Hand-over note after the visit to the science club operator

They run after-school clubs, own the robots they lend out and pay for every repair. They want a mini vibrating bunny bristlebot: a small rabbit that shakes itself about a smooth table top on bristly legs. Children of eight and over build it from a kit, then tune how it runs. They need 400 kits a year.

What they asked for:

- Standing ready to run, it fits a storage compartment of 60 x 50 mm, 35 mm high inside.
- Under 10 g complete.
- It runs on 1.5 V and takes 0.12 W. They want half an hour of running before fresh power is needed.
- A child starts and stops it by hand, with the power source left in.
- The children can change its course by hand, with no spare parts.
- A child builds it in 15 minutes with nothing beyond a pencil case. No soldering and no wet glue.
- Flat power sources, worn legs and dead drives must be replaceable singly at the club.
- If the power source is small enough to swallow, toy safety rules apply: it may come out only with a tool, or by two independent movements made at once. It must also stay shut in when the robot falls off a 0.75 m table.
- It must read as a rabbit from across the room, in the clubs' turquoise.

Price: they will pay about €8 a kit, so the whole year is worth some €3,200. They won't fund tooling.

Our side: we are a short-run model and prototype shop. We have no resin printer and no dye bath, and one person packs the kits between other jobs, so we can't build sub-assemblies.

The designer's answer:

**Shaking seven grams on 1.5 V**

The 10 g limit and the 1.5 V supply settle the power source first. An AAA cell has the voltage, but it weighs about 11 g, more than the whole robot may. A lithium coin cell gives 3 V. An LR44 button cell weighs 1.95 g and gives 1.5 V, so I take it, and with it the rules for cells that can be swallowed.

For the drive I compare a flat coin vibration motor with a cylindrical pager motor. The common coin types are wound for 3 V. A coreless pager motor of 6 x 10 mm is sold for 1.5 V with its weight and leads fitted. It draws 80 mA, and 1.5 V x 80 mA = 0.12 W.

Its half-round tungsten weight is 0.58 g, centred 0.9 mm off the shaft. At 11,000 rpm that gives 0.58 g x 0.9 mm x (1,152 rad/s)² = 0.7 N. On a loaded cell I expect about 9,000 rpm and 0.46 N. The robot will weigh about 0.07 N, so the feet still hop.

To start, the motor must lift the weight: 0.58 g x 9.81 x 0.9 mm = 0.005 mN·m, against 0.03 mN·m at stall. No gearing is needed. The overhung weight loads the front bearing with 0.7 N x 8.05 / 5.4 = 1.0 N. On a 0.8 mm shaft in a 1 mm sleeve that is 1.3 MPa, which is light for oiled bronze.

The weight spins in the open ahead of the face and serves as the rabbit's nose. At its 2.5 mm radius the motor stalls at about 0.01 N, so a finger stops it harmlessly.

**Legs that can be retuned**

A cut brush would make good bristles, but its course is fixed when it is cut. Pipe cleaners have bristly pile and a soft steel wire that keeps the bend a child gives it. Two stems, each threaded right across the body, make four legs and need no fastener. As set, the legs are 21 to 24 mm long along the wire, and the feet span 53 mm.

Each cross hole is 3.2 mm at the flank and narrows to 2 mm, which crushes the 6 mm pile and grips it. A straight round hole would let the whole stem turn and the legs flop, so both holes are bowed.

**Motor, legs and cell in one thin slab**

Stacking the cell over the motor gives a short body, but two bores of over 6 mm with walls come to about 16 mm. Above 6.5 mm of belly clearance that leaves 12.5 mm under the 35 mm limit for the ears, and it lifts the 1.95 g cell. I lay everything end to end instead: motor in front, stems in the middle, cell behind.

- **Width.** The cell is 11.6 mm. A 12.2 mm pocket with 1.4 mm walls makes 15 mm.
- **Height.** A pocket 6.3 mm high, which starts 0.1 mm above the belly, under a 1.1 mm roof gives a slab of 7.5 mm. The head is crowned to 8.3 mm, which leaves 1.7 mm over the motor bore just behind its flared mouth.
- **Middle.** The rear cross hole leaves the flanks at y = 19.2 mm, but the pocket begins at 19.0 mm on the centre line. A straight hole would cut into it. Bowed 2 mm forward, it leaves 0.8 mm of wall.

The ears reach 22.6 mm above the belly and splay outward, and a ball of 8 mm makes the tail.

**A door, a switch and a contact without extra pieces**

A screwed door with a slide switch and metal springs would meet the rules. It also adds bought pieces, soldering and a screwdriver, which the €8 and the pencil case rule out. I let the body do these jobs with two printed springs under the belly.

The cell slides in from the rear onto two ledges. The motor leads' own bare ends are the contacts, one above the cell and one below. They are 5.8 mm apart, so a cell of 5.0 to 5.4 mm has 0.4 to 0.8 mm of air, and the circuit is open.

The first spring is a leaf 0.85 mm thick, which turns up behind the cell as a gate. Pushed up 1.9 mm, the gate hooks over a lip in the back of the tail. The leaf then lifts the cell against the upper contact, and the motor starts. A fingernail in the gate's trough draws the hook back.

I estimate 1.1 to 2.4 N on the contacts over the range of cell heights. Shaking takes the cell's share of the force: 0.7 N x 1.95 / 7.2 = 0.2 N. A print that comes out 0.25 mm too open would leave about 0.5 N, so this gap is the dimension to watch.

The second spring is 1.2 mm thick and ends in a barb 3 mm high behind the cell. To free the cell, the gate is held 6.3 mm down while a pen presses the barb 2.9 mm down. Those are the two movements at once. With a modulus of 1,700 MPa, the catch bent over its free 19.7 mm sees 3 x 1,700 x 1.2 x 2.9 / (2 x 19.7²) = 23 MPa, about half of what nylon bears. Its root is drawn with a sharp corner, which raises this and needs a radius.

**Printing the springs**

The body has cross holes, a pocket from the rear, a bore from the front and slits under the belly. A mould would need several side cores, and one such tool costs more than the year's €3,200. So it is printed.

Filament would need supports under the ears and in the pocket. Nylon powder (PA12) needs none and is tough enough for the springs. I lay the body on its flank, so that leaf and catch bend along the layers and don't pull them apart. It is then tumbled smooth and sent out for dyeing.

Powder doesn't hold a press fit for the motor, so the 6.4 mm bore has four ribs with 0.2 mm of stock, reamed to 5.9 mm. Two ribs sit on jaws freed by slits, and these give about 0.08 mm to take the 6.0 mm can. I estimate 9 N a jaw, far above the 0.7 N of shaking. Nylon relaxes, so the grip must be measured again after storage.

**Leads and building order**

The blue lead runs through a 2.4 x 1.3 mm tunnel over the cross holes to the pocket's roof. The red one passes under the holes with a bow of slack, so that it follows the leaf. Each bare end crosses a small saddle, goes through a slot and is bent back.

The child feeds in the leads and pushes the motor in to its shoulder, then tucks the bare ends, using a compass point for the upper one. The stems are threaded next and the self-adhesive eyes pressed into their seats. The cell goes in last, with the gate held down, until the barb snaps up.

**Against the brief**

- **Size: met with the legs as set.** It measures 53 x 44 x 29 mm of the 60 x 50 x 35 mm allowed, over feet, nose weight and ears. Front legs bent straight out would span 15 + 2 x 24 = 63 mm, so a retuned robot may need its legs bent in for storage.
- **Mass: met.** Body 2.6 g (estimated), motor 2.0, cell 1.95, stems 0.5 and eyes 0.2 make about 7.2 g of the 10 g.
- **1.5 V and 0.12 W: met.** A nominal 1.5 V x 80 mA = 0.12 W.
- **Half an hour: to be tested.** It takes 40 mAh of a nominal 120 mAh, but 80 mA is a heavy drain for this cell. If it falls short, a silver-oxide SR44 of the same size is next.
- **Starting and stopping: to be tested.** The motion is there; the forces are estimates.
- **Course changed by hand: to be tested.** The legs bend and keep their set, but how that steers must be tried on a smooth table.
- **Build in 15 minutes: to be tested.** It needs only fingers and a compass point, with no soldering or wet glue.
- **Single replacement: met for the cell; missed for single legs, which are changed in pairs because each stem makes two; to be tested for the motor,** whose can must be drawn out against about 9 N. Before release each leg needs a stem of its own, in a socket shaped to stop it turning, since half the length of a bowed hole has only a quarter of the bow, and a test that the body holds it against pulling and turning.
- **Cell shut in: missed.** The two movements are there on a sound body, but a wrenched leaf or catch leaves only one, until both have the stops described below. The fall and the toy rules' abuse tests are also still to be run. A tool that pushes hard enough will still force the cell past the barb.
- **Rabbit shape and turquoise: to be tested.** Ears, tail and dye should do it, but a dyed print has to be seen from across a room.
- **€8: not costed.** The mould-free single body, stock bought parts and assembly by the child serve it. Print, dye and parts are still to be priced, and the hours to ream and pack 400 kits counted.

One weak spot I can't accept. The leaf has no downward stop, so a child who wrenches it will leave it bent; the barb then still holds the cell, but pressing it alone frees the cell, so the robot must be taken out of use until it has a new body. Before release the body needs a stop that catches the gate near its top soon after 6.3 mm of travel, before the leaf takes a set; under the leaf's end it would be below the floor, as that end then hangs 3.2 + 6.3 = 9.5 mm under a belly that stands 6.5 mm up. It will cost some belly clearance, and has to be proven in the abuse tests. The catch needs one too, soon after 2.9 mm, since a wrenched barb leaves only the gate. The model has neither stop yet, and it still has the two bowed cross holes instead of a socket for each leg.

Two others stay open. A tall cell in a tight print may make the leaf take some set; its creep over a run must be worked out, and the leaf reshaped if that is too much. And the weight stands 3.5 mm proud of the face, so a nose-first fall lands on it and loads the motor shaft; the face needs a guard that reaches past it.

design.py (build123d, millimetres) builds the pieces and their assembly, and ends with product, the parts list, where each made piece names the folder of its shop programs. Its other words: bodies: what moves as one, the first standing still; joins: how the copies of a body hold; joints: a tree, each at 0 in the pose drawn; flexible: thin and springy; rattles: tumbles in a closed room; cables: drawn only; order: each copy with the way it comes from, and how far; show: about six seconds of the product at work; in_place: wound, tied or threaded where it sits; yearly: how many are made in a year; spec: the ratings, loads, sizes and flows of such a product; drives: what moves each axis.

FILE: design.py
"""PicoBot bunny: a printed body on four pipe-cleaner legs, shaken along by a pager motor."""
import math
from functools import cache

from build123d import *


# Body: x across, y from the front corners to the rear, z up from the belly
BELLY_Z = 6.5  # above the floor
BODY_W, BODY_L, BODY_H = 15, 32, 7.5
EDGE_R, CHIN_R = 0.7, 0.9
FACE_BULGE = 0.7
BROW_RISE, BROW_R = 0.8, 1.4  # the head is crowned over the motor
BROW_FULL, HEAD_L = 4, 12  # the crown fades into the back between these
TAIL_D, TAIL_Y, TAIL_Z = 8, 27.8, 8.6
EAR_Y, EAR_BLEND = 7.4, 0.8
EAR_ROWS = [  # z, x, width, thickness
    (7, 2.9, 3.9, 3.7), (9, 2.9, 4, 3.7), (11.2, 2.9, 4, 3.6), (13.3, 3.2, 4.1, 3.5), (15.1, 3.8, 4.2, 3.4), (16.8, 4.5, 4.2, 3.3),
    (18.5, 5.4, 4.1, 3.1), (20, 6.2, 3.8, 2.7), (21.2, 7, 3.1, 2.2), (22, 7.5, 2.2, 1.6), (22.4, 7.8, 1.3, 1)]
EAR_TIP = (22.6, 7.9)  # z, x

# Motor seat
MOTOR_Y, MOTOR_Z = -0.5, 3.4  # middle of the can's front face
MOUTH_D, MOUTH_DEPTH, MOUTH_R = 8.4, 3.5, 1.2
JAW_H, JAW_GAP, JAW_R = 1, 4.4, 0.5  # the seat opens to the belly between two jaws
SEAT_D = 6.4
RIB_D, RIB_LEAD = 1.2, 1.2  # grip ribs and their lead-in
SEAT_RIBS, SEAT_RESTS = (210, 330), (55, 125)  # a rib on each sprung jaw presses the can up against two long rests
SEAT_FIT, RIB_STOCK = 5.9, 0.2  # the four ribs are drawn as printed, and reamed to this diameter, whatever the print's error
SEAT_RIB_Y, SEAT_RIB_L, SEAT_REST_END = 3.8, 3, 8  # the ribs press midway along the rests, so that the can doesn't rock
JAW_T, JAW_ROOT, JAW_Y = 1.2, 40, 2.2  # a slit frees each jaw up to this angle, from here to the shoulder
SLIT_W = 0.7
LEAD_IN = 0.3

# Cell and its pocket: IEC LR44, 11.25 to 11.6 across and 5 to 5.4 high. It slides in from the rear, either way up, on two ledges.
CELL_D, CELL_H = 11.6, 5.4
CELL_CAP_D, CELL_SEAL_D, CELL_CAP_H, CELL_R = 8.6, 9.8, 0.5, 0.5
POCKET_D, POCKET_Y, POCKET_R = 12.2, 25.1, 0.4
LEDGE_Z, LEDGE_T, LEDGE_X, LEDGE_Y = 0.1, 0.9, 7, 19.5
CELL_LIFT, ROOF_Z = 0.4, 6.4  # at rest the tallest cell lies so far under the roof's contact
WELL_W, WELL_Y, WELL_Z = 9.2, 11, 1.8  # room in the belly for the leaf and the catch

# Leaf: the cell's door, its contact spring and the switch, printed with the body. It is drawn at rest, which is off.
LEAF_T, LEAF_Y, LEAF_BAR_L = 0.85, 3.5, 2.5  # it springs from a bar under the head
LEAF_BAR_X, LEAF_FOOT_X = 4, 6.1  # the bar's feet stand clear of the motor's jaws
LEAF_EDGE_X = 1.6  # the straight edge, beside the catch
LEAF_WIDTHS = [(15, 3.2), (23, 5.6), (28, 5.6), (32, 5)]  # y, width: widest where it is bent most
LEAF_KINK_Y, LEAF_DROP = 25.5, 1.5  # its end slopes down, so that only the contact meets the cell
GATE_Y, GATE_T, GATE_R = 32.5, 0.8, 0.5  # the end turns up behind the cell
HOOK_L, HOOK_H, HOOK_LIFT = 1, 0.9, 1.9  # pressed up so far, the gate leans in and hooks over the lip, which is on
GRIP_L, GRIP_H, GRIP_Z, NAIL_GAP = 2, 1.9, 2.3, 1.2  # a fingernail draws the hook back by this trough
LIP_Y, LIP_Z, NOOK_H, NOOK_Y, NOOK_PLAY = 31.2, 7.4, 1.5, 24.9, 0.5  # a nook in the tail's back takes the hook

# Catch: a second spring, whose barb keeps the cell in until a pen presses it down
CATCH_X, CATCH_W, CATCH_T = 2.2, 1.9, 1.2
BARB_Y, BARB_H, BARB_TOP = 30.7, 3, 0.8  # it reaches the wall of a cell that lies upside down against the roof
BARB_RAKE = 0.6  # its face leans toward the cell, so that a push doesn't cam it down

# Leads and their ways
PLUS, MINUS = -1, 1  # the plus lead runs under the cell, the minus lead over it
LEAD_D, LEAD_BEND, LEAD_RUN = 0.6, 1.9, 0.9  # 32 AWG
LEAD_END_Y = {PLUS: 22.7, MINUS: 23.7}  # where the insulation ends
LEAD_SLACK, LEAD_SLACK_Y = 3.1, 15  # the plus lead bows aside here, and so follows the leaf
BARE_D, BARE_L, CLINCH_L = 0.2, 2.3, 1.1  # each stripped end crosses a saddle, goes through a slot and is bent back behind it
CRANK, CRANK_L = 0.35, 0.7  # its step up onto the saddle
SADDLE_W, SADDLE_RAMP = 2.6, 2.2
TUCK_W, TUCK_L = 0.9, 1.5  # the slot
TUNNEL_W, TUNNEL_H, TUNNEL_Y = 2.4, 1.3, 12.6  # the minus lead's way over the leg holes

# Eyes
EYE_D, EYE_X, EYE_Y, EYE_Z = 10, 6.1, 5.9, 5.9
EYE_SEAT_D = 10.5
EYE_BACK_T, EYE_FILM_T = 0.25, 0.15
DOME_D, DOME_H, DOME_R, DOME_CROWN = 8.2, 3, 1.1, 0.5
PUPIL_D, PUPIL_T, PUPIL_LIFT = 6, 0.3, 1.3

# Legs: two pipe cleaners, each through a cross hole
PILE_D, FOOT_R, PILE_FLARE = 6, 1.8, 3.4
TUFTS, CLUMPS, TUFT_PITCH, TUFT_DEPTH = 9, 5, 0.5, 0.16
CORE_D, STRAND_D, TWIST_PITCH = 0.9, 0.5, 4
LEG_HOLE_D, LEG_Z = 3.2, 3.6
WAIST_D, WAIST_IN = 2, 2.5  # each hole narrows so far in, and crushes the pile
HOLE_Y = {"front": 13.5, "rear": 19.2}
HOLE_SWEEP = {"front": -13, "rear": 30}  # both holes are bowed, so that the wire can't turn in them
STUB_L, HIP_R, KNEE_R = 1.8, 3.2, 12
LEGS = {  # as bent by hand: the thigh's sweep to the rear, droop and length; the sweep and droop of the shin, which ends on the floor
    ("front", "left"): ((-55, 3, 10), (-17, 36)), ("front", "right"): ((-55, 3, 10), (-17, 36)),
    ("rear", "left"): ((60, 16, 7), (78, 25)), ("rear", "right"): ((30, 16, 7.5), (56, 30))}
LEG_RANGE = (0, 90)  # from hip to foot, below level

# Motor: z along the shaft, forward from the can's front face
CAN_D, CAN_R = 6, 0.6
CAN_L, CAN_WALL = 10, 0.4
WEIGHT_R, WEIGHT_HUB_R, WEIGHT_L, WEIGHT_GAP, WEIGHT_ANGLE = 2.5, 1, 3.1, 0.6, 15
SHAFT_D, SHAFT_SUNK = 0.8, 0.1
TUBE_D, TUBE_L, TUBE_COLLAR_D, TUBE_COLLAR_L = 2, 6.4, 3.2, 0.6
BEARING_D, BEARING_L, BEARING_PLAY = 1.5, 1, 0.04
MAGNET_D, MAGNET_L = 3.8, 5.4
COIL_D, COIL_WALL, COIL_L = 4.9, 0.35, 6.4
WASHER_D, WASHER_T, END_PLAY = 1.6, 0.15, 0.1
DISC_T, DISC_HUB_D = 0.8, 1.2
COMMUTATOR_D, COMMUTATOR_L, SEGMENTS, SEGMENT_GAP = 1.5, 1.3, 3, 0.1
BINDING_D, BINDING_L = 2.2, 0.4
TAP_W = 0.4  # a segment's tab, where the coil is soldered
CAP_L, CAP_FLOOR, CAP_WALL = 2.2, 1, 0.4
TERMINAL_D, TERMINAL_X, TERMINAL_L = 0.6, 1.6, 1.3
BRUSH_D, BRUSH_L, BRUSH_BITE = 0.15, 2.2, 0.04
CRIMPS, CRIMP_W, CRIMP_DEPTH = 4, 0.8, 0.2

CAN_BORE = CAN_D - 2 * CAN_WALL
MAGNET_FRONT = -CAN_WALL - TUBE_COLLAR_L
DISC_FRONT = -TUBE_L - END_PLAY - WASHER_T
DISC_REAR = DISC_FRONT - DISC_T
SHAFT_REAR = -CAN_L + CAP_FLOOR
SHAFT_FRONT = WEIGHT_GAP + WEIGHT_L - SHAFT_SUNK
BRUSH_Z = DISC_REAR - COMMUTATOR_L * 2 / 3
SEAT_END = MOTOR_Y + CAN_L
SADDLE_H = LEAD_D / 2 + CRANK - BARE_D / 2
CONTACT_Z = {PLUS: LEDGE_Z, MINUS: LEDGE_Z + CELL_H + CELL_LIFT}
LEAF_Z = CONTACT_Z[PLUS] - BARE_D - SADDLE_H
TUNNEL_TOP = CONTACT_Z[MINUS] + BARE_D + SADDLE_H + 0.05
HOOK_Z = LIP_Z - HOOK_LIFT

ON_BASE = (Align.CENTER, Align.CENTER, Align.MIN)
UNDER_TOP = (Align.CENTER, Align.CENTER, Align.MAX)
X, Y, Z = Vector(1, 0, 0), Vector(0, 1, 0), Vector(0, 0, 1)


def sin(degrees):
    return math.sin(math.radians(degrees))


def cos(degrees):
    return math.cos(math.radians(degrees))


def flipped(point):
    return Vector(-point.X, point.Y, point.Z)


def heading(sweep_back, droop):
    return Vector(cos(sweep_back) * cos(droop), sin(sweep_back) * cos(droop), -sin(droop))


def bent(points, radii):
    """The straights and arcs of a wire that is bent at each inner point."""
    edges, start = [], points[0]
    for before, corner, after, radius in zip(points, points[1:], points[2:], radii):
        way_in, way_out = (corner - before).normalized(), (after - corner).normalized()
        setback = radius * math.tan(math.radians(way_in.get_angle(way_out)) / 2)
        edges.append(Edge.make_line(start, corner - way_in * setback))
        start = corner + way_out * setback
        edges.append(Edge.make_tangent_arc(corner - way_in * setback, way_in, start))
    return edges + [Edge.make_line(start, points[-1])]


def across(path, distance):
    """The plane square to a path, so far along it."""
    share = distance / path.length
    way = path % share
    return Plane(path @ share, x_dir=Z.cross(way).normalized(), z_dir=way)


def hip(pair):
    return Vector(BODY_W / 2, HOLE_Y[pair], LEG_Z)


def leg_points(pair, hand):
    """Hip, first bend, knee and foot."""
    (*thigh, thigh_l), (sweep_back, droop) = LEGS[pair, hand]
    first = hip(pair) + heading(HOLE_SWEEP[pair], 0) * STUB_L
    knee = first + heading(*thigh) * thigh_l
    foot_z = (PILE_D / 2 - FOOT_R) * cos(droop) + FOOT_R * (1 - sin(droop)) - BELLY_Z
    points = [hip(pair), first, knee, knee + heading(sweep_back, droop) * ((knee.Z - foot_z) / sin(droop))]
    return points if hand == "left" else [flipped(point) for point in points]


def leg_path(pair, hand):
    return Wire(bent(leg_points(pair, hand), (HIP_R, KNEE_R)))


def hole_path(pair, beyond=0):
    """A cross hole's centre line, from flank to flank and so far beyond."""
    mouth, angle = hip(pair), HOLE_SWEEP[pair]
    radius = mouth.X / sin(angle)
    centre = Vector(0, mouth.Y + radius * cos(angle), mouth.Z)
    angle += math.degrees(beyond / radius)
    end = centre + Vector(sin(angle), -cos(angle)) * radius
    return Edge.make_three_point_arc(flipped(end), centre - Y * radius, end)


def hole_sections(pair, beyond=0):
    """Circles along a cross hole: a funnel at each flank, and the waist between them."""
    path = hole_path(pair, beyond)
    funnel = WAIST_IN + beyond
    stations = [0, *[funnel + (path.length - 2 * funnel) * k / 8 for k in range(9)], path.length]
    sections = []
    for s in stations:
        flare = max(funnel - s, s - path.length + funnel, 0) / WAIST_IN
        with BuildSketch(across(path, s)) as section:
            Circle((WAIST_D + (LEG_HOLE_D - WAIST_D) * flare) / 2)
        sections.append(section.sketch.face())
    return sections


def lead_end(side):
    """Where a lead's insulation ends: z along the lead, x toward the cell."""
    return Plane((0, LEAD_END_Y[side], CONTACT_Z[side] + side * (BARE_D / 2 + CRANK)), x_dir=-Z * side, z_dir=Y)


def lead_path(side):
    """From the motor's terminal to the bare end."""
    terminal, end = Vector(0, SEAT_END, MOTOR_Z + side * TERMINAL_X), lead_end(side).origin
    if side == PLUS:
        way = [Vector(-LEAD_SLACK, LEAD_SLACK_Y, end.Z), end - Y * LEAD_BEND]
    else:
        way = [Vector(0, TUNNEL_Y, end.Z)]
    return Wire(bent([terminal, terminal + Y * LEAD_RUN, *way, end], [LEAD_BEND] * 3))


def crown_section(y):
    """The head's outline across the body at y."""
    fade = min(max((y - BROW_FULL) / (HEAD_L - BROW_FULL), 0), 1)
    rise, half = BROW_RISE * cos(90 * fade) ** 2, BODY_W / 2 + 1
    with BuildSketch(Plane.XZ.offset(-y)) as section:
        with BuildLine():
            add(Edge.make_spline([(half * k / 4, BODY_H + rise * cos(90 * k / 4) ** 2) for k in range(-4, 5)], parameters=list(range(9))))
            Polyline((half, BODY_H), (half, -1), (-half, -1), (-half, BODY_H))
        make_face()
    return section.sketch


def mouth_section(diameter, y):
    """The motor seat's mouth at y: round, with a flat floor on the jaws."""
    half = math.sqrt((diameter / 2) ** 2 - (MOTOR_Z - JAW_H) ** 2)
    with BuildSketch(Plane.XZ.offset(-y)) as section:
        with BuildLine():
            ThreePointArc((half, JAW_H), (0, MOTOR_Z + diameter / 2), (-half, JAW_H))
            Line((-half, JAW_H), (half, JAW_H))
        make_face()
        fillet(section.vertices(), MOUTH_R)
    return section.sketch


@cache
def ear():
    """The left ear: ellipses square to its curved centre line, lofted to a blunt tip."""
    line = [row[:2] for row in EAR_ROWS] + [EAR_TIP]
    sections = []
    for k, (z, x, width, thickness) in enumerate(EAR_ROWS):
        (z0, x0), (z1, x1) = line[max(k - 1, 0)], line[k + 1]
        with BuildSketch(Plane((x, EAR_Y, z), x_dir=Y, z_dir=(x1 - x0, 0, z1 - z0))) as section:
            Ellipse(thickness / 2, width / 2)
        sections.append(section.sketch.face())
    with BuildPart() as part:
        loft([*sections, Vertex(EAR_TIP[1], EAR_Y, EAR_TIP[0])])
    return part.part


def rib(length):
    """A grip rib along z, with a tapered lead-in at z = 0."""
    with BuildPart() as part:
        with BuildSketch(Plane.XZ):
            Polygon((0, 0), (RIB_D / 8, 0), (RIB_D / 2, RIB_LEAD), (RIB_D / 2, length), (0, length), align=None)
        revolve(axis=Axis.Z)
    return part.part


def pocket():
    """The cell's room: round in front, and open to the rear with a lead-in."""
    height = ROOF_Z - LEDGE_Z
    with BuildPart() as room:
        with BuildSketch(Plane((0, POCKET_Y + BODY_L / 2, LEDGE_Z))):
            SlotCenterToCenter(BODY_L, POCKET_D, rotation=90)
        extrude(amount=height)
        fillet(room.edges().filter_by(Axis.Z, reverse=True), POCKET_R)
        with BuildSketch(Plane((0, BODY_L + LEAD_IN, LEDGE_Z + height / 2), x_dir=X, z_dir=-Y)):
            RectangleRounded(POCKET_D + 4 * LEAD_IN, height + 4 * LEAD_IN, POCKET_R + 2 * LEAD_IN)
        extrude(amount=3 * LEAD_IN, taper=45)
    return room.part


def leaf():
    """The bar on its feet, the leaf, and the gate with its hook and grip."""
    under, end_z, back = LEAF_Z - LEAF_T, LEAF_Z - LEAF_DROP, GATE_Y + GATE_T
    nose, head, grip = GATE_Y - HOOK_L, HOOK_Z + HOOK_H, back + GRIP_L
    end_x = LEAF_EDGE_X - LEAF_WIDTHS[-1][1]
    with BuildPart() as part:
        with BuildSketch(Plane.YZ) as side:
            Polygon((LEAF_Y, under), (LEAF_KINK_Y, under), (back, end_z - LEAF_T - LEAF_DROP / 8), (back, GRIP_Z - GATE_T), (grip, GRIP_Z + GATE_T / 2),
                    (grip, GRIP_Z + GRIP_H), (back + NAIL_GAP, GRIP_Z + GRIP_H), (back + NAIL_GAP, GRIP_Z + GATE_T), (back, GRIP_Z + GATE_T),
                    (back, head), (GATE_Y - LEAD_IN, head), (nose, HOOK_Z + LEAD_IN / 2), (nose, HOOK_Z), (GATE_Y, HOOK_Z),
                    (GATE_Y, end_z), (LEAF_KINK_Y, LEAF_Z), (LEAF_Y, LEAF_Z), align=None)
            fillet(side.vertices().sort_by(Axis.Y)[1], GATE_R)
            fillet(side.vertices().sort_by(Axis.Y)[0], GATE_R + GATE_T)
        extrude(amount=BODY_W, both=True)
        with BuildSketch():
            Polygon((LEAF_EDGE_X, 0), (LEAF_EDGE_X, grip + 1), (end_x, grip + 1), *[(LEAF_EDGE_X - width, y) for y, width in reversed(LEAF_WIDTHS)],
                    (LEAF_EDGE_X - LEAF_WIDTHS[0][1], 0), align=None)
        extrude(amount=BODY_H, both=True, mode=Mode.INTERSECT)
        with BuildSketch(Plane.XZ.offset(-nose)):
            Polygon((-LEAF_EDGE_X, head), (-BODY_W, head), (-BODY_W, LEDGE_Z), (end_x, LEDGE_Z), (-LEAF_EDGE_X, GRIP_Z + GRIP_H), align=None)
        extrude(amount=-BODY_L, mode=Mode.SUBTRACT)
        with BuildSketch(Plane.XZ.offset(-LEAF_Y)):
            Trapezoid(2 * LEAF_FOOT_X, -under, 45, align=(Align.CENTER, Align.MIN), rotation=180)
            Rectangle(2 * LEAF_BAR_X, -2 * LEAF_Z, mode=Mode.SUBTRACT)
        extrude(amount=-LEAF_BAR_L)
        fillet([edge for edge in part.edges().filter_by(Axis.Z) if abs(edge.center().Y - LEAF_Y - LEAF_BAR_L) < 0.01 and abs(edge.center().X) < LEAF_BAR_X - 1], LEAF_T)
    return part.part


def catch():
    """A straight spring on a foot under the belly. The barb's back is a ramp for the cell and the pen."""
    tip = BARB_Y + BARB_TOP + BARB_H
    with BuildPart() as part:
        with BuildSketch(Plane.YZ.offset(CATCH_X)):
            Polygon((SEAT_END, 0), (SEAT_END, -CATCH_T), (tip, -CATCH_T), (tip, 0), (BARB_Y + BARB_TOP, BARB_H), (BARB_Y, BARB_H),
                    (BARB_Y + BARB_RAKE, 0), align=None)
        extrude(amount=CATCH_W)
    return part.part


def saddle(beyond):
    """The ridge under a bare end. It runs so far beyond the wire's turn, and then down a ramp."""
    base, sunk, end = -LEAD_D / 2, -LEAD_D / 2 - LEAF_T / 2, BARE_L - BARE_D + beyond
    with BuildPart() as part:
        with BuildSketch(Plane.XZ):
            Polygon((sunk, 0), (base, 0), (base + SADDLE_H, CRANK_L), (base + SADDLE_H, end), (sunk, end + SADDLE_RAMP), align=None)
        extrude(amount=SADDLE_W / 2, both=True)
    return part.part


@cache
def make_body():
    """One printed piece with ears, tail, leaf and catch. All that it holds is pushed, threaded or stuck in by hand."""
    half = BODY_W / 2
    with BuildPart() as body:
        # slab with a bowed face and a crowned head
        loft([crown_section(y) for y in range(-1, HEAD_L + 1)])
        extrude(crown_section(HEAD_L), amount=BODY_L, dir=Y)
        with BuildSketch():
            with BuildLine():
                ThreePointArc((-half, 0), (0, -FACE_BULGE), (half, 0))
                Polyline((half, 0), (half, BODY_L), (-half, BODY_L), (-half, 0))
            make_face()
        extrude(amount=2 * BODY_H, mode=Mode.INTERSECT)
        fillet(body.faces().sort_by(Axis.Y)[0].edges().sort_by(Axis.Z)[-1], BROW_R)
        fillet(body.faces().sort_by(Axis.Z)[0].edges().sort_by(Axis.Y)[0], CHIN_R)
        fillet([edge for edge in body.edges() if abs(edge.center().X) > half - EDGE_R or edge.center().Y > BODY_L - EDGE_R], EDGE_R)

        # ears and tail
        add([ear(), ear().mirror(Plane.YZ)])
        fillet(body.edges(Select.NEW), EAR_BLEND)
        with Locations((0, TAIL_Y, TAIL_Z)):
            Sphere(TAIL_D / 2)

        # eye seats
        with BuildSketch(Plane.YZ.offset(EYE_X), Plane.YZ.offset(-EYE_X - half)):
            with Locations((EYE_Y, EYE_Z)):
                Circle(EYE_SEAT_D / 2)
        extrude(amount=half, mode=Mode.SUBTRACT)

        # motor seat: a funnel mouth, a bore with a shoulder, and the slot between the jaws
        seat = Plane((0, -FACE_BULGE, MOTOR_Z), x_dir=X, z_dir=Y)
        loft([mouth_section(MOUTH_D, -FACE_BULGE), mouth_section(SEAT_D - LEAD_IN, MOUTH_DEPTH)], mode=Mode.SUBTRACT)
        with Locations(seat):
            Cylinder(SEAT_D / 2, SEAT_END + FACE_BULGE, align=ON_BASE, mode=Mode.SUBTRACT)
        for angles, y, length in ((SEAT_RIBS, SEAT_RIB_Y, SEAT_RIB_L), (SEAT_RESTS, JAW_Y, SEAT_REST_END - JAW_Y)):
            places = [Vector(cos(a), sin(a)) * (SEAT_FIT / 2 - RIB_STOCK + RIB_D / 2) for a in angles]
            with Locations([Plane((place.X, y, MOTOR_Z + place.Y), x_dir=X, z_dir=Y) for place in places]):
                add(rib(length))
        with BuildSketch(Plane.YZ):
            Polygon((-1, -1), (TUNNEL_Y, -1), (TUNNEL_Y, WELL_Z), (TUNNEL_Y - LEAD_RUN, MOTOR_Z), (TUNNEL_Y, TUNNEL_TOP - TUNNEL_H), (TUNNEL_Y, TUNNEL_TOP),
                    (SEAT_END, TUNNEL_TOP), (SEAT_END, MOTOR_Z), (-1, MOTOR_Z), align=None)
        extrude(amount=JAW_GAP / 2, both=True, mode=Mode.SUBTRACT)
        fillet([edge for edge in body.edges() if abs(abs(edge.center().X) - JAW_GAP / 2) < 0.01 and edge.center().Z < 0.01], JAW_R)

        # a curved slit behind each jaw and a cut across its rear end let it spring
        slit_r = SEAT_D / 2 + JAW_T + SLIT_W / 2
        with BuildSketch(Plane.XZ.offset(-SEAT_END)):
            with BuildLine(mode=Mode.PRIVATE) as slit:
                CenterArc((0, MOTOR_Z), slit_r, 180 - JAW_ROOT, 180 + 2 * JAW_ROOT)
            SlotArc(slit.edge(), SLIT_W)
        extrude(amount=SEAT_END - JAW_Y, mode=Mode.SUBTRACT)
        with BuildSketch(Plane.XZ.offset(-SEAT_END)):
            with Locations((0, MOTOR_Z)):
                Circle(slit_r)
            Rectangle(BODY_W, 2 * (MOTOR_Z + SEAT_D / 2 * sin(JAW_ROOT)), mode=Mode.INTERSECT)
        extrude(amount=SLIT_W, mode=Mode.SUBTRACT)

        # cross holes for the pipe cleaners
        for pair in HOLE_Y:
            loft(hole_sections(pair, beyond=2), ruled=True, mode=Mode.SUBTRACT)

        # cell pocket over two ledges, and the well between them
        with BuildSketch(Plane.XZ.offset(-LEDGE_Y)):
            with Locations((0, LEDGE_Z)):
                Trapezoid(2 * LEDGE_X, LEDGE_T, 45, align=(Align.CENTER, Align.MIN), rotation=180)
                Rectangle(2 * LEDGE_X, EDGE_R, align=(Align.CENTER, Align.MIN))
        extrude(amount=LEDGE_Y - BODY_L)
        add(pocket(), mode=Mode.SUBTRACT)
        with Locations((0, WELL_Y, 0)):
            Box(WELL_W, BODY_L, 2 * WELL_Z, align=(Align.CENTER, Align.MIN, Align.CENTER), mode=Mode.SUBTRACT)

        # the minus lead's tunnel, which goes on as a groove in the pocket's roof
        with BuildSketch(Plane.XZ.offset(-TUNNEL_Y)):
            with Locations((0, TUNNEL_TOP - TUNNEL_H / 2)):
                SlotOverall(TUNNEL_W, TUNNEL_H)
        extrude(amount=TUNNEL_Y - LEAD_END_Y[MINUS] - CRANK_L, mode=Mode.SUBTRACT)

        # the nook in the tail, and the notch under it that leaves the lip
        wide = LEAF_EDGE_X + NOOK_PLAY
        with BuildSketch(Plane.XY.offset(LIP_Z)):
            Polygon((TUCK_L / 2, NOOK_Y), (wide, LIP_Y - 2 * HOOK_L), (wide, BODY_L), (-wide, BODY_L), (-wide, LIP_Y - 2 * HOOK_L), (-TUCK_L / 2, NOOK_Y), align=None)
        extrude(amount=NOOK_H, mode=Mode.SUBTRACT)
        with Locations((0, LIP_Y, LIP_Z)):
            Box(2 * wide, BODY_L, 2 * NOOK_H, align=(Align.CENTER, Align.MIN, Align.CENTER), mode=Mode.SUBTRACT)

        # leaf and catch; a saddle and a slot for each bare end, on the leaf and under the roof
        add([leaf(), catch()])
        for side, beyond in ((PLUS, BARE_D), (MINUS, TUCK_L + LEAD_IN)):
            with Locations(lead_end(side)):
                add(saddle(beyond))
            with BuildSketch(Plane(lead_end(side).origin + Y * (BARE_L - BARE_D + TUCK_L / 2))):
                SlotOverall(TUCK_L, TUCK_W, rotation=90)
            extrude(amount=LEAF_T + LEAD_D, both=True, mode=Mode.SUBTRACT)
    return body.part


# Pipe cleaners, as bent

def tufts(plane, radius, depth, row):
    """One row of the pile: a ring of tufts, turned against the row before."""
    count = 4 * TUFTS
    angles = [360 * k / count for k in range(count)]
    radii = [radius + depth * (sin(TUFTS * a + 137 * row) + sin(CLUMPS * a + 83 * row * row)) / 4 for a in angles]
    ring = [plane.from_local_coords((r * cos(a), r * sin(a), 0)) for r, a in zip(radii, angles)]
    return Face(Wire([Edge.make_spline(ring, periodic=True, parameters=list(range(count + 1)))]))


@cache
def make_leg_pile(pair, hand):
    """A leg's pile, which springs out from the hole to its full thickness and is rounded at the foot."""
    path = leg_path(pair, hand)
    shank = path.length - FOOT_R
    rows = round(shank / TUFT_PITCH)
    sections = []
    for row in range(rows + 1):
        s = shank * row / rows
        full = sin(90 * min(s / PILE_FLARE, 1)) ** 2
        sections.append(tufts(across(path, s), (LEG_HOLE_D + (PILE_D - LEG_HOLE_D) * full) / 2, TUFT_DEPTH * full * (row < rows), row))
    for a in range(15, 91, 15):
        sections.append(tufts(across(path, shank + FOOT_R * sin(a)), PILE_D / 2 - FOOT_R * (1 - cos(a)), 0, 0))
    with BuildPart() as pile:
        loft(sections, ruled=True)
        with BuildSketch(across(path, 0)):
            Circle(CORE_D / 2)
        sweep(path=path, mode=Mode.SUBTRACT)
    return pile.part


def make_crushed_pile(pair):
    """The pile inside the cross hole, whose spring holds the legs where they are set."""
    path = hole_path(pair)
    with BuildPart() as pile:
        loft(hole_sections(pair), ruled=True)
        with BuildSketch(across(path, 0)):
            Circle(CORE_D / 2)
        sweep(path=path, mode=Mode.SUBTRACT)
    return pile.part


def make_leg_wire(pair):
    """Two soft steel wires twisted together, from foot to foot."""
    path = Wire([*leg_path(pair, "right").edges(), hole_path(pair), *leg_path(pair, "left").edges()])
    count = round(8 * path.length / TWIST_PITCH)
    stations = [across(path, path.length * k / count) for k in range(count + 1)]
    with BuildPart() as wire:
        with BuildLine() as centre:
            Spline([plane.origin for plane in stations])
        with BuildLine(mode=Mode.PRIVATE) as twist:
            Spline([plane.from_local_coords((cos(45 * k), sin(45 * k), 0)) for k, plane in enumerate(stations)])
        with BuildSketch(stations[0]):
            with PolarLocations((CORE_D - STRAND_D) / 2, 2):
                Circle(STRAND_D / 2)
        sweep(path=centre.line, binormal=twist.edge())
    return wire.part


# Googly eye: z out from the cheek

def make_eye_back():
    with BuildPart() as back:
        Cylinder(EYE_D / 2, EYE_BACK_T, align=ON_BASE)
    return back.part


def blister(inset):
    """The dome's shape, so far inside its outer face."""
    radius, height = DOME_D / 2 - inset, DOME_H - inset
    with BuildPart() as shape:
        with BuildSketch(Plane.XZ) as outline:
            with BuildLine():
                Polyline((0, height), (0, 0), (radius, 0), (radius, height - DOME_CROWN))
                TangentArc((0, height), (radius, height - DOME_CROWN), tangent=(1, 0))
            make_face()
            fillet(outline.vertices().group_by(Axis.X)[-1].sort_by(Axis.Y)[-1], DOME_R - inset)
        revolve(axis=Axis.Z)
    return shape.part


def make_eye_dome():
    with BuildPart() as dome:
        Cylinder(EYE_D / 2, EYE_FILM_T, align=ON_BASE)
        add(blister(0))
        add(blister(EYE_FILM_T), mode=Mode.SUBTRACT)
    return dome.part


def make_pupil():
    with BuildPart() as pupil:
        Cylinder(PUPIL_D / 2, PUPIL_T, align=ON_BASE)
    return pupil.part


# Cell and lead ends

def make_cell():
    """IEC LR44: the can is plus, the raised cap minus, and the seal lies in the groove between them."""
    with BuildPart() as cell:
        Cylinder(CELL_D / 2, CELL_H - CELL_CAP_H, align=ON_BASE)
        fillet(cell.edges().filter_by(GeomType.CIRCLE), CELL_R)
        with Locations((0, 0, CELL_H - 2 * CELL_CAP_H)):
            Cylinder(CELL_SEAL_D / 2, CELL_CAP_H, align=ON_BASE, mode=Mode.SUBTRACT)
            Cylinder(CELL_CAP_D / 2, 2 * CELL_CAP_H, align=ON_BASE)
        fillet(cell.edges().sort_by(Axis.Z)[-1], CELL_R)
    return cell.part


def make_lead_end():
    """Over the saddle toward x, where the cell is, through the slot, and back."""
    behind = CRANK - SADDLE_H - LEAF_T - BARE_D
    corners = [Vector(), Z * (BARE_D / 2), Vector(CRANK, 0, CRANK_L), Vector(CRANK, 0, BARE_L), Vector(behind, 0, BARE_L), Vector(behind, 0, BARE_L - CLINCH_L)]
    with BuildPart() as end:
        with BuildSketch():
            Circle(BARE_D / 2)
        sweep(path=Wire(bent(corners, [BARE_D] * 4)))
    return end.part


# Coreless vibration motor, bought whole: the coil turns between the fixed magnet and the can

def sleeve(outside, inside, front, length):
    """A plain ring on the motor's axis, from z = front rearward."""
    with BuildPart() as ring:
        with BuildSketch(Plane.XY.offset(front)):
            Circle(outside / 2)
            Circle(inside / 2, mode=Mode.SUBTRACT)
        extrude(amount=-length)
    return ring.part


def crimps():
    """The can's rim, pushed into notches of the cap."""
    with BuildPart() as dents:
        with Locations((0, 0, -CAN_L)), PolarLocations(CAN_BORE / 2, CRIMPS, 45):
            Box(2 * CRIMP_DEPTH, CRIMP_W, 2 * CRIMP_DEPTH, align=ON_BASE)
    return dents.part


def make_motor_can():
    with BuildPart() as can:
        Cylinder(CAN_D / 2, CAN_L, align=UNDER_TOP)
        fillet(can.edges().sort_by(Axis.Z)[-1], CAN_R)
        offset(amount=-CAN_WALL, openings=can.faces().sort_by(Axis.Z)[0])
        Hole(TUBE_D / 2)
        add(crimps())
    return can.part


def make_bearing_tube():
    with BuildPart() as tube:
        add(sleeve(TUBE_D, BEARING_D, 0, TUBE_L))
        add(sleeve(TUBE_COLLAR_D, BEARING_D, -CAN_WALL, TUBE_COLLAR_L))
        add(sleeve(TUBE_D, (BEARING_D + SHAFT_D) / 2, -BEARING_L, TUBE_L - 2 * BEARING_L))
    return tube.part


def make_motor_bearing():
    return sleeve(BEARING_D, SHAFT_D + BEARING_PLAY, 0, BEARING_L)


def make_motor_magnet():
    return sleeve(MAGNET_D, TUBE_D, MAGNET_FRONT, MAGNET_L)


def make_motor_cap():
    with BuildPart() as cap:
        with Locations((0, 0, -CAN_L)):
            Cylinder(CAN_BORE / 2, CAP_FLOOR, align=ON_BASE)
            with PolarLocations(TERMINAL_X, 2, 90):
                Cylinder(TERMINAL_D / 2, CAP_FLOOR, align=ON_BASE, mode=Mode.SUBTRACT)
        add(sleeve(CAN_BORE, CAN_BORE - 2 * CAP_WALL, CAP_L - CAN_L, CAP_L))
        add(crimps(), mode=Mode.SUBTRACT)
    return cap.part


def make_motor_terminal():
    """A sleeve in the cap: the lead is soldered to its rear end, the brush is pinched in its front end."""
    with BuildPart() as terminal:
        with Locations((TERMINAL_X, 0, -CAN_L)):
            Cylinder(TERMINAL_D / 2, TERMINAL_L, align=ON_BASE)
        with Locations((TERMINAL_X, 0, SHAFT_REAR - CAP_FLOOR / 2)):
            Cylinder(BRUSH_D / 2, TERMINAL_L, align=ON_BASE, mode=Mode.SUBTRACT)
    return terminal.part


def make_motor_brush():
    """A spring wire that rises from its terminal and leans on the commutator."""
    lean = math.degrees(math.asin((COMMUTATOR_D / 2 + BRUSH_D / 2 - BRUSH_BITE) / TERMINAL_X))
    root, corner = Vector(TERMINAL_X, 0, SHAFT_REAR - CAP_FLOOR / 2), Vector(TERMINAL_X, 0, BRUSH_Z)
    with BuildPart() as brush:
        with BuildSketch(Plane(root)):
            Circle(BRUSH_D / 2)
        sweep(path=Wire(bent([root, corner, corner + Vector(-cos(lean), sin(lean)) * BRUSH_L], [BRUSH_D])))
    return brush.part


def make_motor_shaft():
    with BuildPart() as shaft:
        with Locations((0, 0, SHAFT_REAR)):
            Cylinder(SHAFT_D / 2, SHAFT_FRONT - SHAFT_REAR, align=ON_BASE)
        chamfer(shaft.edges().filter_by(GeomType.CIRCLE), SHAFT_D / 8)
    return shaft.part


def make_thrust_washer():
    return sleeve(WASHER_D, SHAFT_D, DISC_FRONT + WASHER_T, WASHER_T)


def make_rotor_disc():
    with BuildPart() as disc:
        add(sleeve(COIL_D - 2 * COIL_WALL, SHAFT_D, DISC_FRONT, DISC_T))
        add(sleeve(DISC_HUB_D, SHAFT_D, DISC_REAR, COMMUTATOR_L))
    return disc.part


def make_motor_coil():
    return sleeve(COIL_D, COIL_D - 2 * COIL_WALL, DISC_REAR + COIL_L, COIL_L)


def make_commutator():
    """Three segments, each with a tab to a tap of the coil, bound by an insulating ring."""
    wall = (COMMUTATOR_D - DISC_HUB_D) / 2
    with BuildPart() as commutator:
        add(sleeve(COMMUTATOR_D, DISC_HUB_D, DISC_REAR, COMMUTATOR_L))
        with Locations((0, 0, DISC_REAR)):
            with PolarLocations(0, SEGMENTS, 180 / SEGMENTS):
                Box(COMMUTATOR_D, SEGMENT_GAP, COMMUTATOR_L, align=(Align.MIN, Align.CENTER, Align.MAX), mode=Mode.SUBTRACT)
            with PolarLocations(DISC_HUB_D / 2, SEGMENTS):
                Box((COIL_D - COIL_WALL - DISC_HUB_D) / 2, TAP_W, wall, align=(Align.MIN, Align.CENTER, Align.MAX))
        add(sleeve(BINDING_D, COMMUTATOR_D, DISC_REAR, BINDING_L))
    return commutator.part


def make_weight():
    with BuildPart() as weight:
        with BuildSketch(Plane.XY.offset(WEIGHT_GAP)) as outline:
            Circle(WEIGHT_R)
            split(bisect_by=Plane.ZX)
            Circle(WEIGHT_HUB_R)
            fillet(outline.vertices().filter_by(lambda corner: abs(corner.Y) < 0.01), WEIGHT_HUB_R / 5)
            Circle(SHAFT_D / 2, mode=Mode.SUBTRACT)
        extrude(amount=WEIGHT_L)
    return weight.part


# Places
UP = Z * BELLY_Z
BODY = Location(UP)
MOTOR = BODY * Location((0, MOTOR_Y, MOTOR_Z), (90, 0, 0))
ROTOR = MOTOR * Rot(0, 0, WEIGHT_ANGLE)
EYES = [BODY * Plane((side * EYE_X, EYE_Y, EYE_Z), x_dir=Z, z_dir=X * side).location for side in (1, -1)]
PUPIL = Location((PUPIL_D / 2 + EYE_FILM_T - DOME_D / 2, 0, EYE_BACK_T + PUPIL_LIFT))  # fallen to the bottom of its dome


if __name__ == "__main__":
    assembly = Compound(children=[
        BODY * make_body(),  # Body-1
        MOTOR * make_motor_can(),  # Motor can-1
        MOTOR * make_bearing_tube(),  # Motor bearing tube-1
        *[MOTOR * Pos(0, 0, z) * make_motor_bearing() for z in (0, BEARING_L - TUBE_L)],  # Motor bearing
        MOTOR * make_motor_magnet(),  # Motor magnet-1
        MOTOR * make_motor_cap(),  # Motor cap-1
        *[MOTOR * Rot(0, 0, a) * make_motor_terminal() for a in (90, 270)],  # Motor terminal
        *[MOTOR * Rot(0, 0, a) * make_motor_brush() for a in (90, 270)],  # Motor brush
        ROTOR * make_motor_shaft(),  # Motor shaft-1
        ROTOR * make_thrust_washer(),  # Motor thrust washer-1
        ROTOR * make_rotor_disc(),  # Motor rotor disc-1
        ROTOR * make_motor_coil(),  # Motor coil-1
        ROTOR * make_commutator(),  # Motor commutator-1
        ROTOR * make_weight(),  # Eccentric weight-1
        BODY * lead_end(PLUS).location * make_lead_end(),  # Bare lead end-1
        BODY * lead_end(MINUS).location * make_lead_end(),  # Bare lead end-2
        BODY * Pos(0, POCKET_Y, LEDGE_Z) * make_cell(),  # Cell-1
        BODY * make_leg_wire("front"),  # Front leg wire-1
        BODY * make_crushed_pile("front"),  # Front crushed pile-1
        BODY * make_leg_pile("front", "left"),  # Front left leg pile-1
        BODY * make_leg_pile("front", "right"),  # Front right leg pile-1
        BODY * make_leg_wire("rear"),  # Rear leg wire-1
        BODY * make_crushed_pile("rear"),  # Rear crushed pile-1
        BODY * make_leg_pile("rear", "left"),  # Rear left leg pile-1
        BODY * make_leg_pile("rear", "right"),  # Rear right leg pile-1
        *[place * make_eye_back() for place in EYES],  # Eye back
        *[place * Pos(0, 0, EYE_BACK_T) * make_eye_dome() for place in EYES],  # Eye dome
        *[place * PUPIL * make_pupil() for place in EYES],  # Eye pupil
    ])

MOTOR_UNIT = "coreless vibration motor 6 x 10 mm, 1.5 V 0.12 W (80 mA, 125 mA starting), 11000 rpm, with weight and two leads"
EYE_UNIT = "self-adhesive googly eye 10 mm"
RPM = 11000
HOPS, HOP_ANGLE = 19, 5
HANDS = ("left", "right")
STATOR = ["Motor can-1", "Motor bearing tube-1", "Motor bearing-1", "Motor bearing-2", "Motor magnet-1", "Motor cap-1", "Motor terminal-1", "Motor terminal-2", "Motor brush-1", "Motor brush-2"]
TURNING = ["Motor shaft-1", "Motor thrust washer-1", "Motor rotor disc-1", "Motor coil-1", "Motor commutator-1", "Eccentric weight-1"]


def motor_part(material, finish, grams, **more):
    return {"bought": MOTOR_UNIT, "material": material, "finish": finish, "grams": grams, **more}


def pipe_cleaner(pair):
    unit = f"pipe cleaner (chenille stem) 6 mm, white, cut for the {pair.lower()} legs"
    pile = {"bought": unit, "material": "polyester felt pile", "finish": "white felt"}
    return {f"{pair} leg wire": {"bought": unit, "material": "galvanised steel DX51D", "finish": "zinc steel", "grams": 0.15, "flexible": True},  # soft galvanised wire
            f"{pair} crushed pile": {**pile, "grams": 0.02}, f"{pair} left leg pile": {**pile, "grams": 0.03}, f"{pair} right leg pile": {**pile, "grams": 0.03}}


def leg_joint(pair, hand):
    """A leg as the fingers bend it: positive is downward."""
    # There is no hinge: the soft wire bends any way, anywhere along it, and keeps its set
    root, *_, foot = leg_points(pair, hand)
    reach, name = foot - root, f"{pair} {hand} leg"
    droop = round(math.degrees(math.asin(-reach.Z / reach.length)))
    return {"name": name, "type": "hinge", "on": "frame", "moves": name, "at": root + UP, "axis": Z.cross(reach).normalized(),
            "range": [angle - droop for angle in LEG_RANGE], "flexes": f"{pair.title()} leg wire-1", "lifted": True}


def lead(side, colour):
    path = lead_path(side)
    count = round(path.length / LEAD_BEND * 2)
    return {"d": LEAD_D, "finish": colour, "through": [["frame", path @ (k / count) + UP, path % (k / count)] for k in range(count + 1)]}


def hop(k):
    lifted = HANDS[k % 2] if k < HOPS else None
    legs = {f"{pair} {hand} leg": -HOP_ANGLE * (hand == lifted) for pair, hand in LEGS}
    return {"move": {"motor shaft": 180 * (k + 1), **legs}, "seconds": 0.3, "steady": True}


product = {
    "name": "PicoBot bunny, a vibrating bristlebot",
    "yearly": 400,
    "pieces": {
        "Body": {"folder": "body", "material": "PA12", "finish": "#00b4d2 plastic"},
        "Motor can": motor_part("steel DC01", "chrome", 0.6),
        "Motor bearing tube": motor_part("brass C360", "brass", 0.12),
        "Motor bearing": motor_part("sintered bronze", "bronze", 0.01),
        "Motor magnet": motor_part("neodymium magnet", "chrome", 0.33),
        "Motor cap": motor_part("PA6", "black plastic", 0.04),
        "Motor terminal": motor_part("brass C260", "brass", 0.003),
        "Motor brush": motor_part("phosphor bronze", "bronze", 0.0005, flexible=True),
        "Motor shaft": motor_part("stainless steel 420", "blackened steel", 0.05),
        "Motor thrust washer": motor_part("PTFE", "white plastic", 0.001),
        "Motor rotor disc": motor_part("PBT-GF30", "white plastic", 0.02),
        "Motor coil": motor_part("copper", "copper", 0.21),  # a basket of enamelled wire
        "Motor commutator": motor_part("copper", "chrome", 0.015),
        "Eccentric weight": motor_part("tungsten alloy", "brass", 0.58),
        "Bare lead end": {"bought": "stripped and tinned end of a 32 AWG lead wire", "material": "copper", "finish": "zinc steel", "grams": 0.0008, "flexible": True},
        "Cell": {"bought": "LR44 alkaline button cell 1.5 V 120 mAh", "material": "steel DC01", "finish": "stainless steel", "grams": 1.95},  # nickel-plated can and cap with a nylon seal between
        **pipe_cleaner("Front"), **pipe_cleaner("Rear"),
        "Eye back": {"bought": EYE_UNIT, "material": "PVC", "finish": "white plastic", "grams": 0.03},
        "Eye dome": {"bought": EYE_UNIT, "material": "PET", "finish": "clear", "grams": 0.04},
        "Eye pupil": {"bought": EYE_UNIT, "material": "PVC", "finish": "black plastic", "grams": 0.01, "rattles": True},
    },
    # 0.58 g at 0.9 mm from the shaft gives 0.7 N at 11000 rpm, and 0.5 N at the 9000 rpm that the loaded cell allows: seven times the robot's weight.
    "bodies": {"frame": ["Body-1"], "rotor": TURNING, **{f"{pair} {hand} leg": [f"{pair.title()} {hand} leg pile-1"] for pair, hand in LEGS}},
    # Each reamed jaw gives 0.08 and presses the can with 9 N at 12 MPa, which holds it against 9 N of pull.
    # The cell is freed by two movements at once: the gate is held 6.3 down, and a pen presses the barb 2.9 down.
    "joins": [["Motor can-1", "Body-1", "press"],  # the jaws are drawn unloaded
              ["Cell-1", "Body-1", "snap"],
              ["Front crushed pile-1", "Body-1", "press"], ["Rear crushed pile-1", "Body-1", "press"],  # 6 mm pile, drawn as the hole crushes it
              ["Eye back-1", "Body-1", "glue"], ["Eye back-2", "Body-1", "glue"]],  # the eyes' own sticky backs
    "joints": [{"name": "motor shaft", "type": "hinge", "on": "frame", "moves": "rotor", "at": MOTOR.position, "axis": -Y},
               *[leg_joint(pair, hand) for pair, hand in LEGS]],
    "drives": [{"joint": "motor shaft", "by": ["Motor can-1", "Motor shaft-1"], "rated": 0.00001, "peak": 0.00003, "speed": RPM * 6, "brake": False}],
    # One rail: 1.5 V from the LR44 cell, 80 mA running and 125 mA starting, on 32 AWG leads good for 500 mA.
    # Cell's can (plus), bare end on the leaf, red lead, terminal, brush, commutator, coil, brush, terminal, blue lead, bare end under the roof, cell's cap (minus).
    # There is no driver, board, brake or sensor, and no fuse: the cell's own resistance limits a short to less than the leads bear.
    # The leaf is the switch. Pressed up with 3 N it hooks over the lip, and would lift its contact by 1.2; the cell stops at the roof after 0.4 to 0.8.
    # So both contacts, in line, press with 1.1 N on the lowest cell and 2.4 N on the tallest, against 0.2 N of shaking; 0.5 N is left in a print 0.25 too open.
    # The leaf bears 12 to 21 MPa while the robot runs, and nothing while it is off.
    # The cell's diameter plays no part, and nothing slides on a wire. Upside down, the cell runs the motor the other way.
    # A fingernail in the trough draws the hook back with under 2 N: the leaf springs down, and the cell stays shut in.
    "cables": [lead(PLUS, "red plastic"), lead(MINUS, "blue plastic")],
    "order": [
        {"put": ["Body-1"]},
        {"put": STATOR + TURNING, "from": -Y, "travel": 15},
        {"put": ["Bare lead end-1", "Bare lead end-2"], "in_place": "threaded"},  # they come in ahead of the motor, and are tucked through their slots and bent back
        *[{"put": [f"{pair} {part}-1" for part in ("leg wire", "crushed pile", "left leg pile", "right leg pile")], "in_place": "threaded"} for pair in ("Front", "Rear")],
        *[{"put": [f"Eye {part}-{k}" for part in ("back", "dome", "pupil")], "from": way, "travel": 6} for k, way in ((1, X), (2, -X))],
        {"put": ["Cell-1"], "from": Y, "travel": 17},  # the gate is held down, and the barb ducks under the cell
    ],
    "show": [hop(k) for k in range(HOPS + 1)],
    "spec": {"grams": 7, "volts": 1.5, "watts": 0.12, "run_hours": 0.5},
}
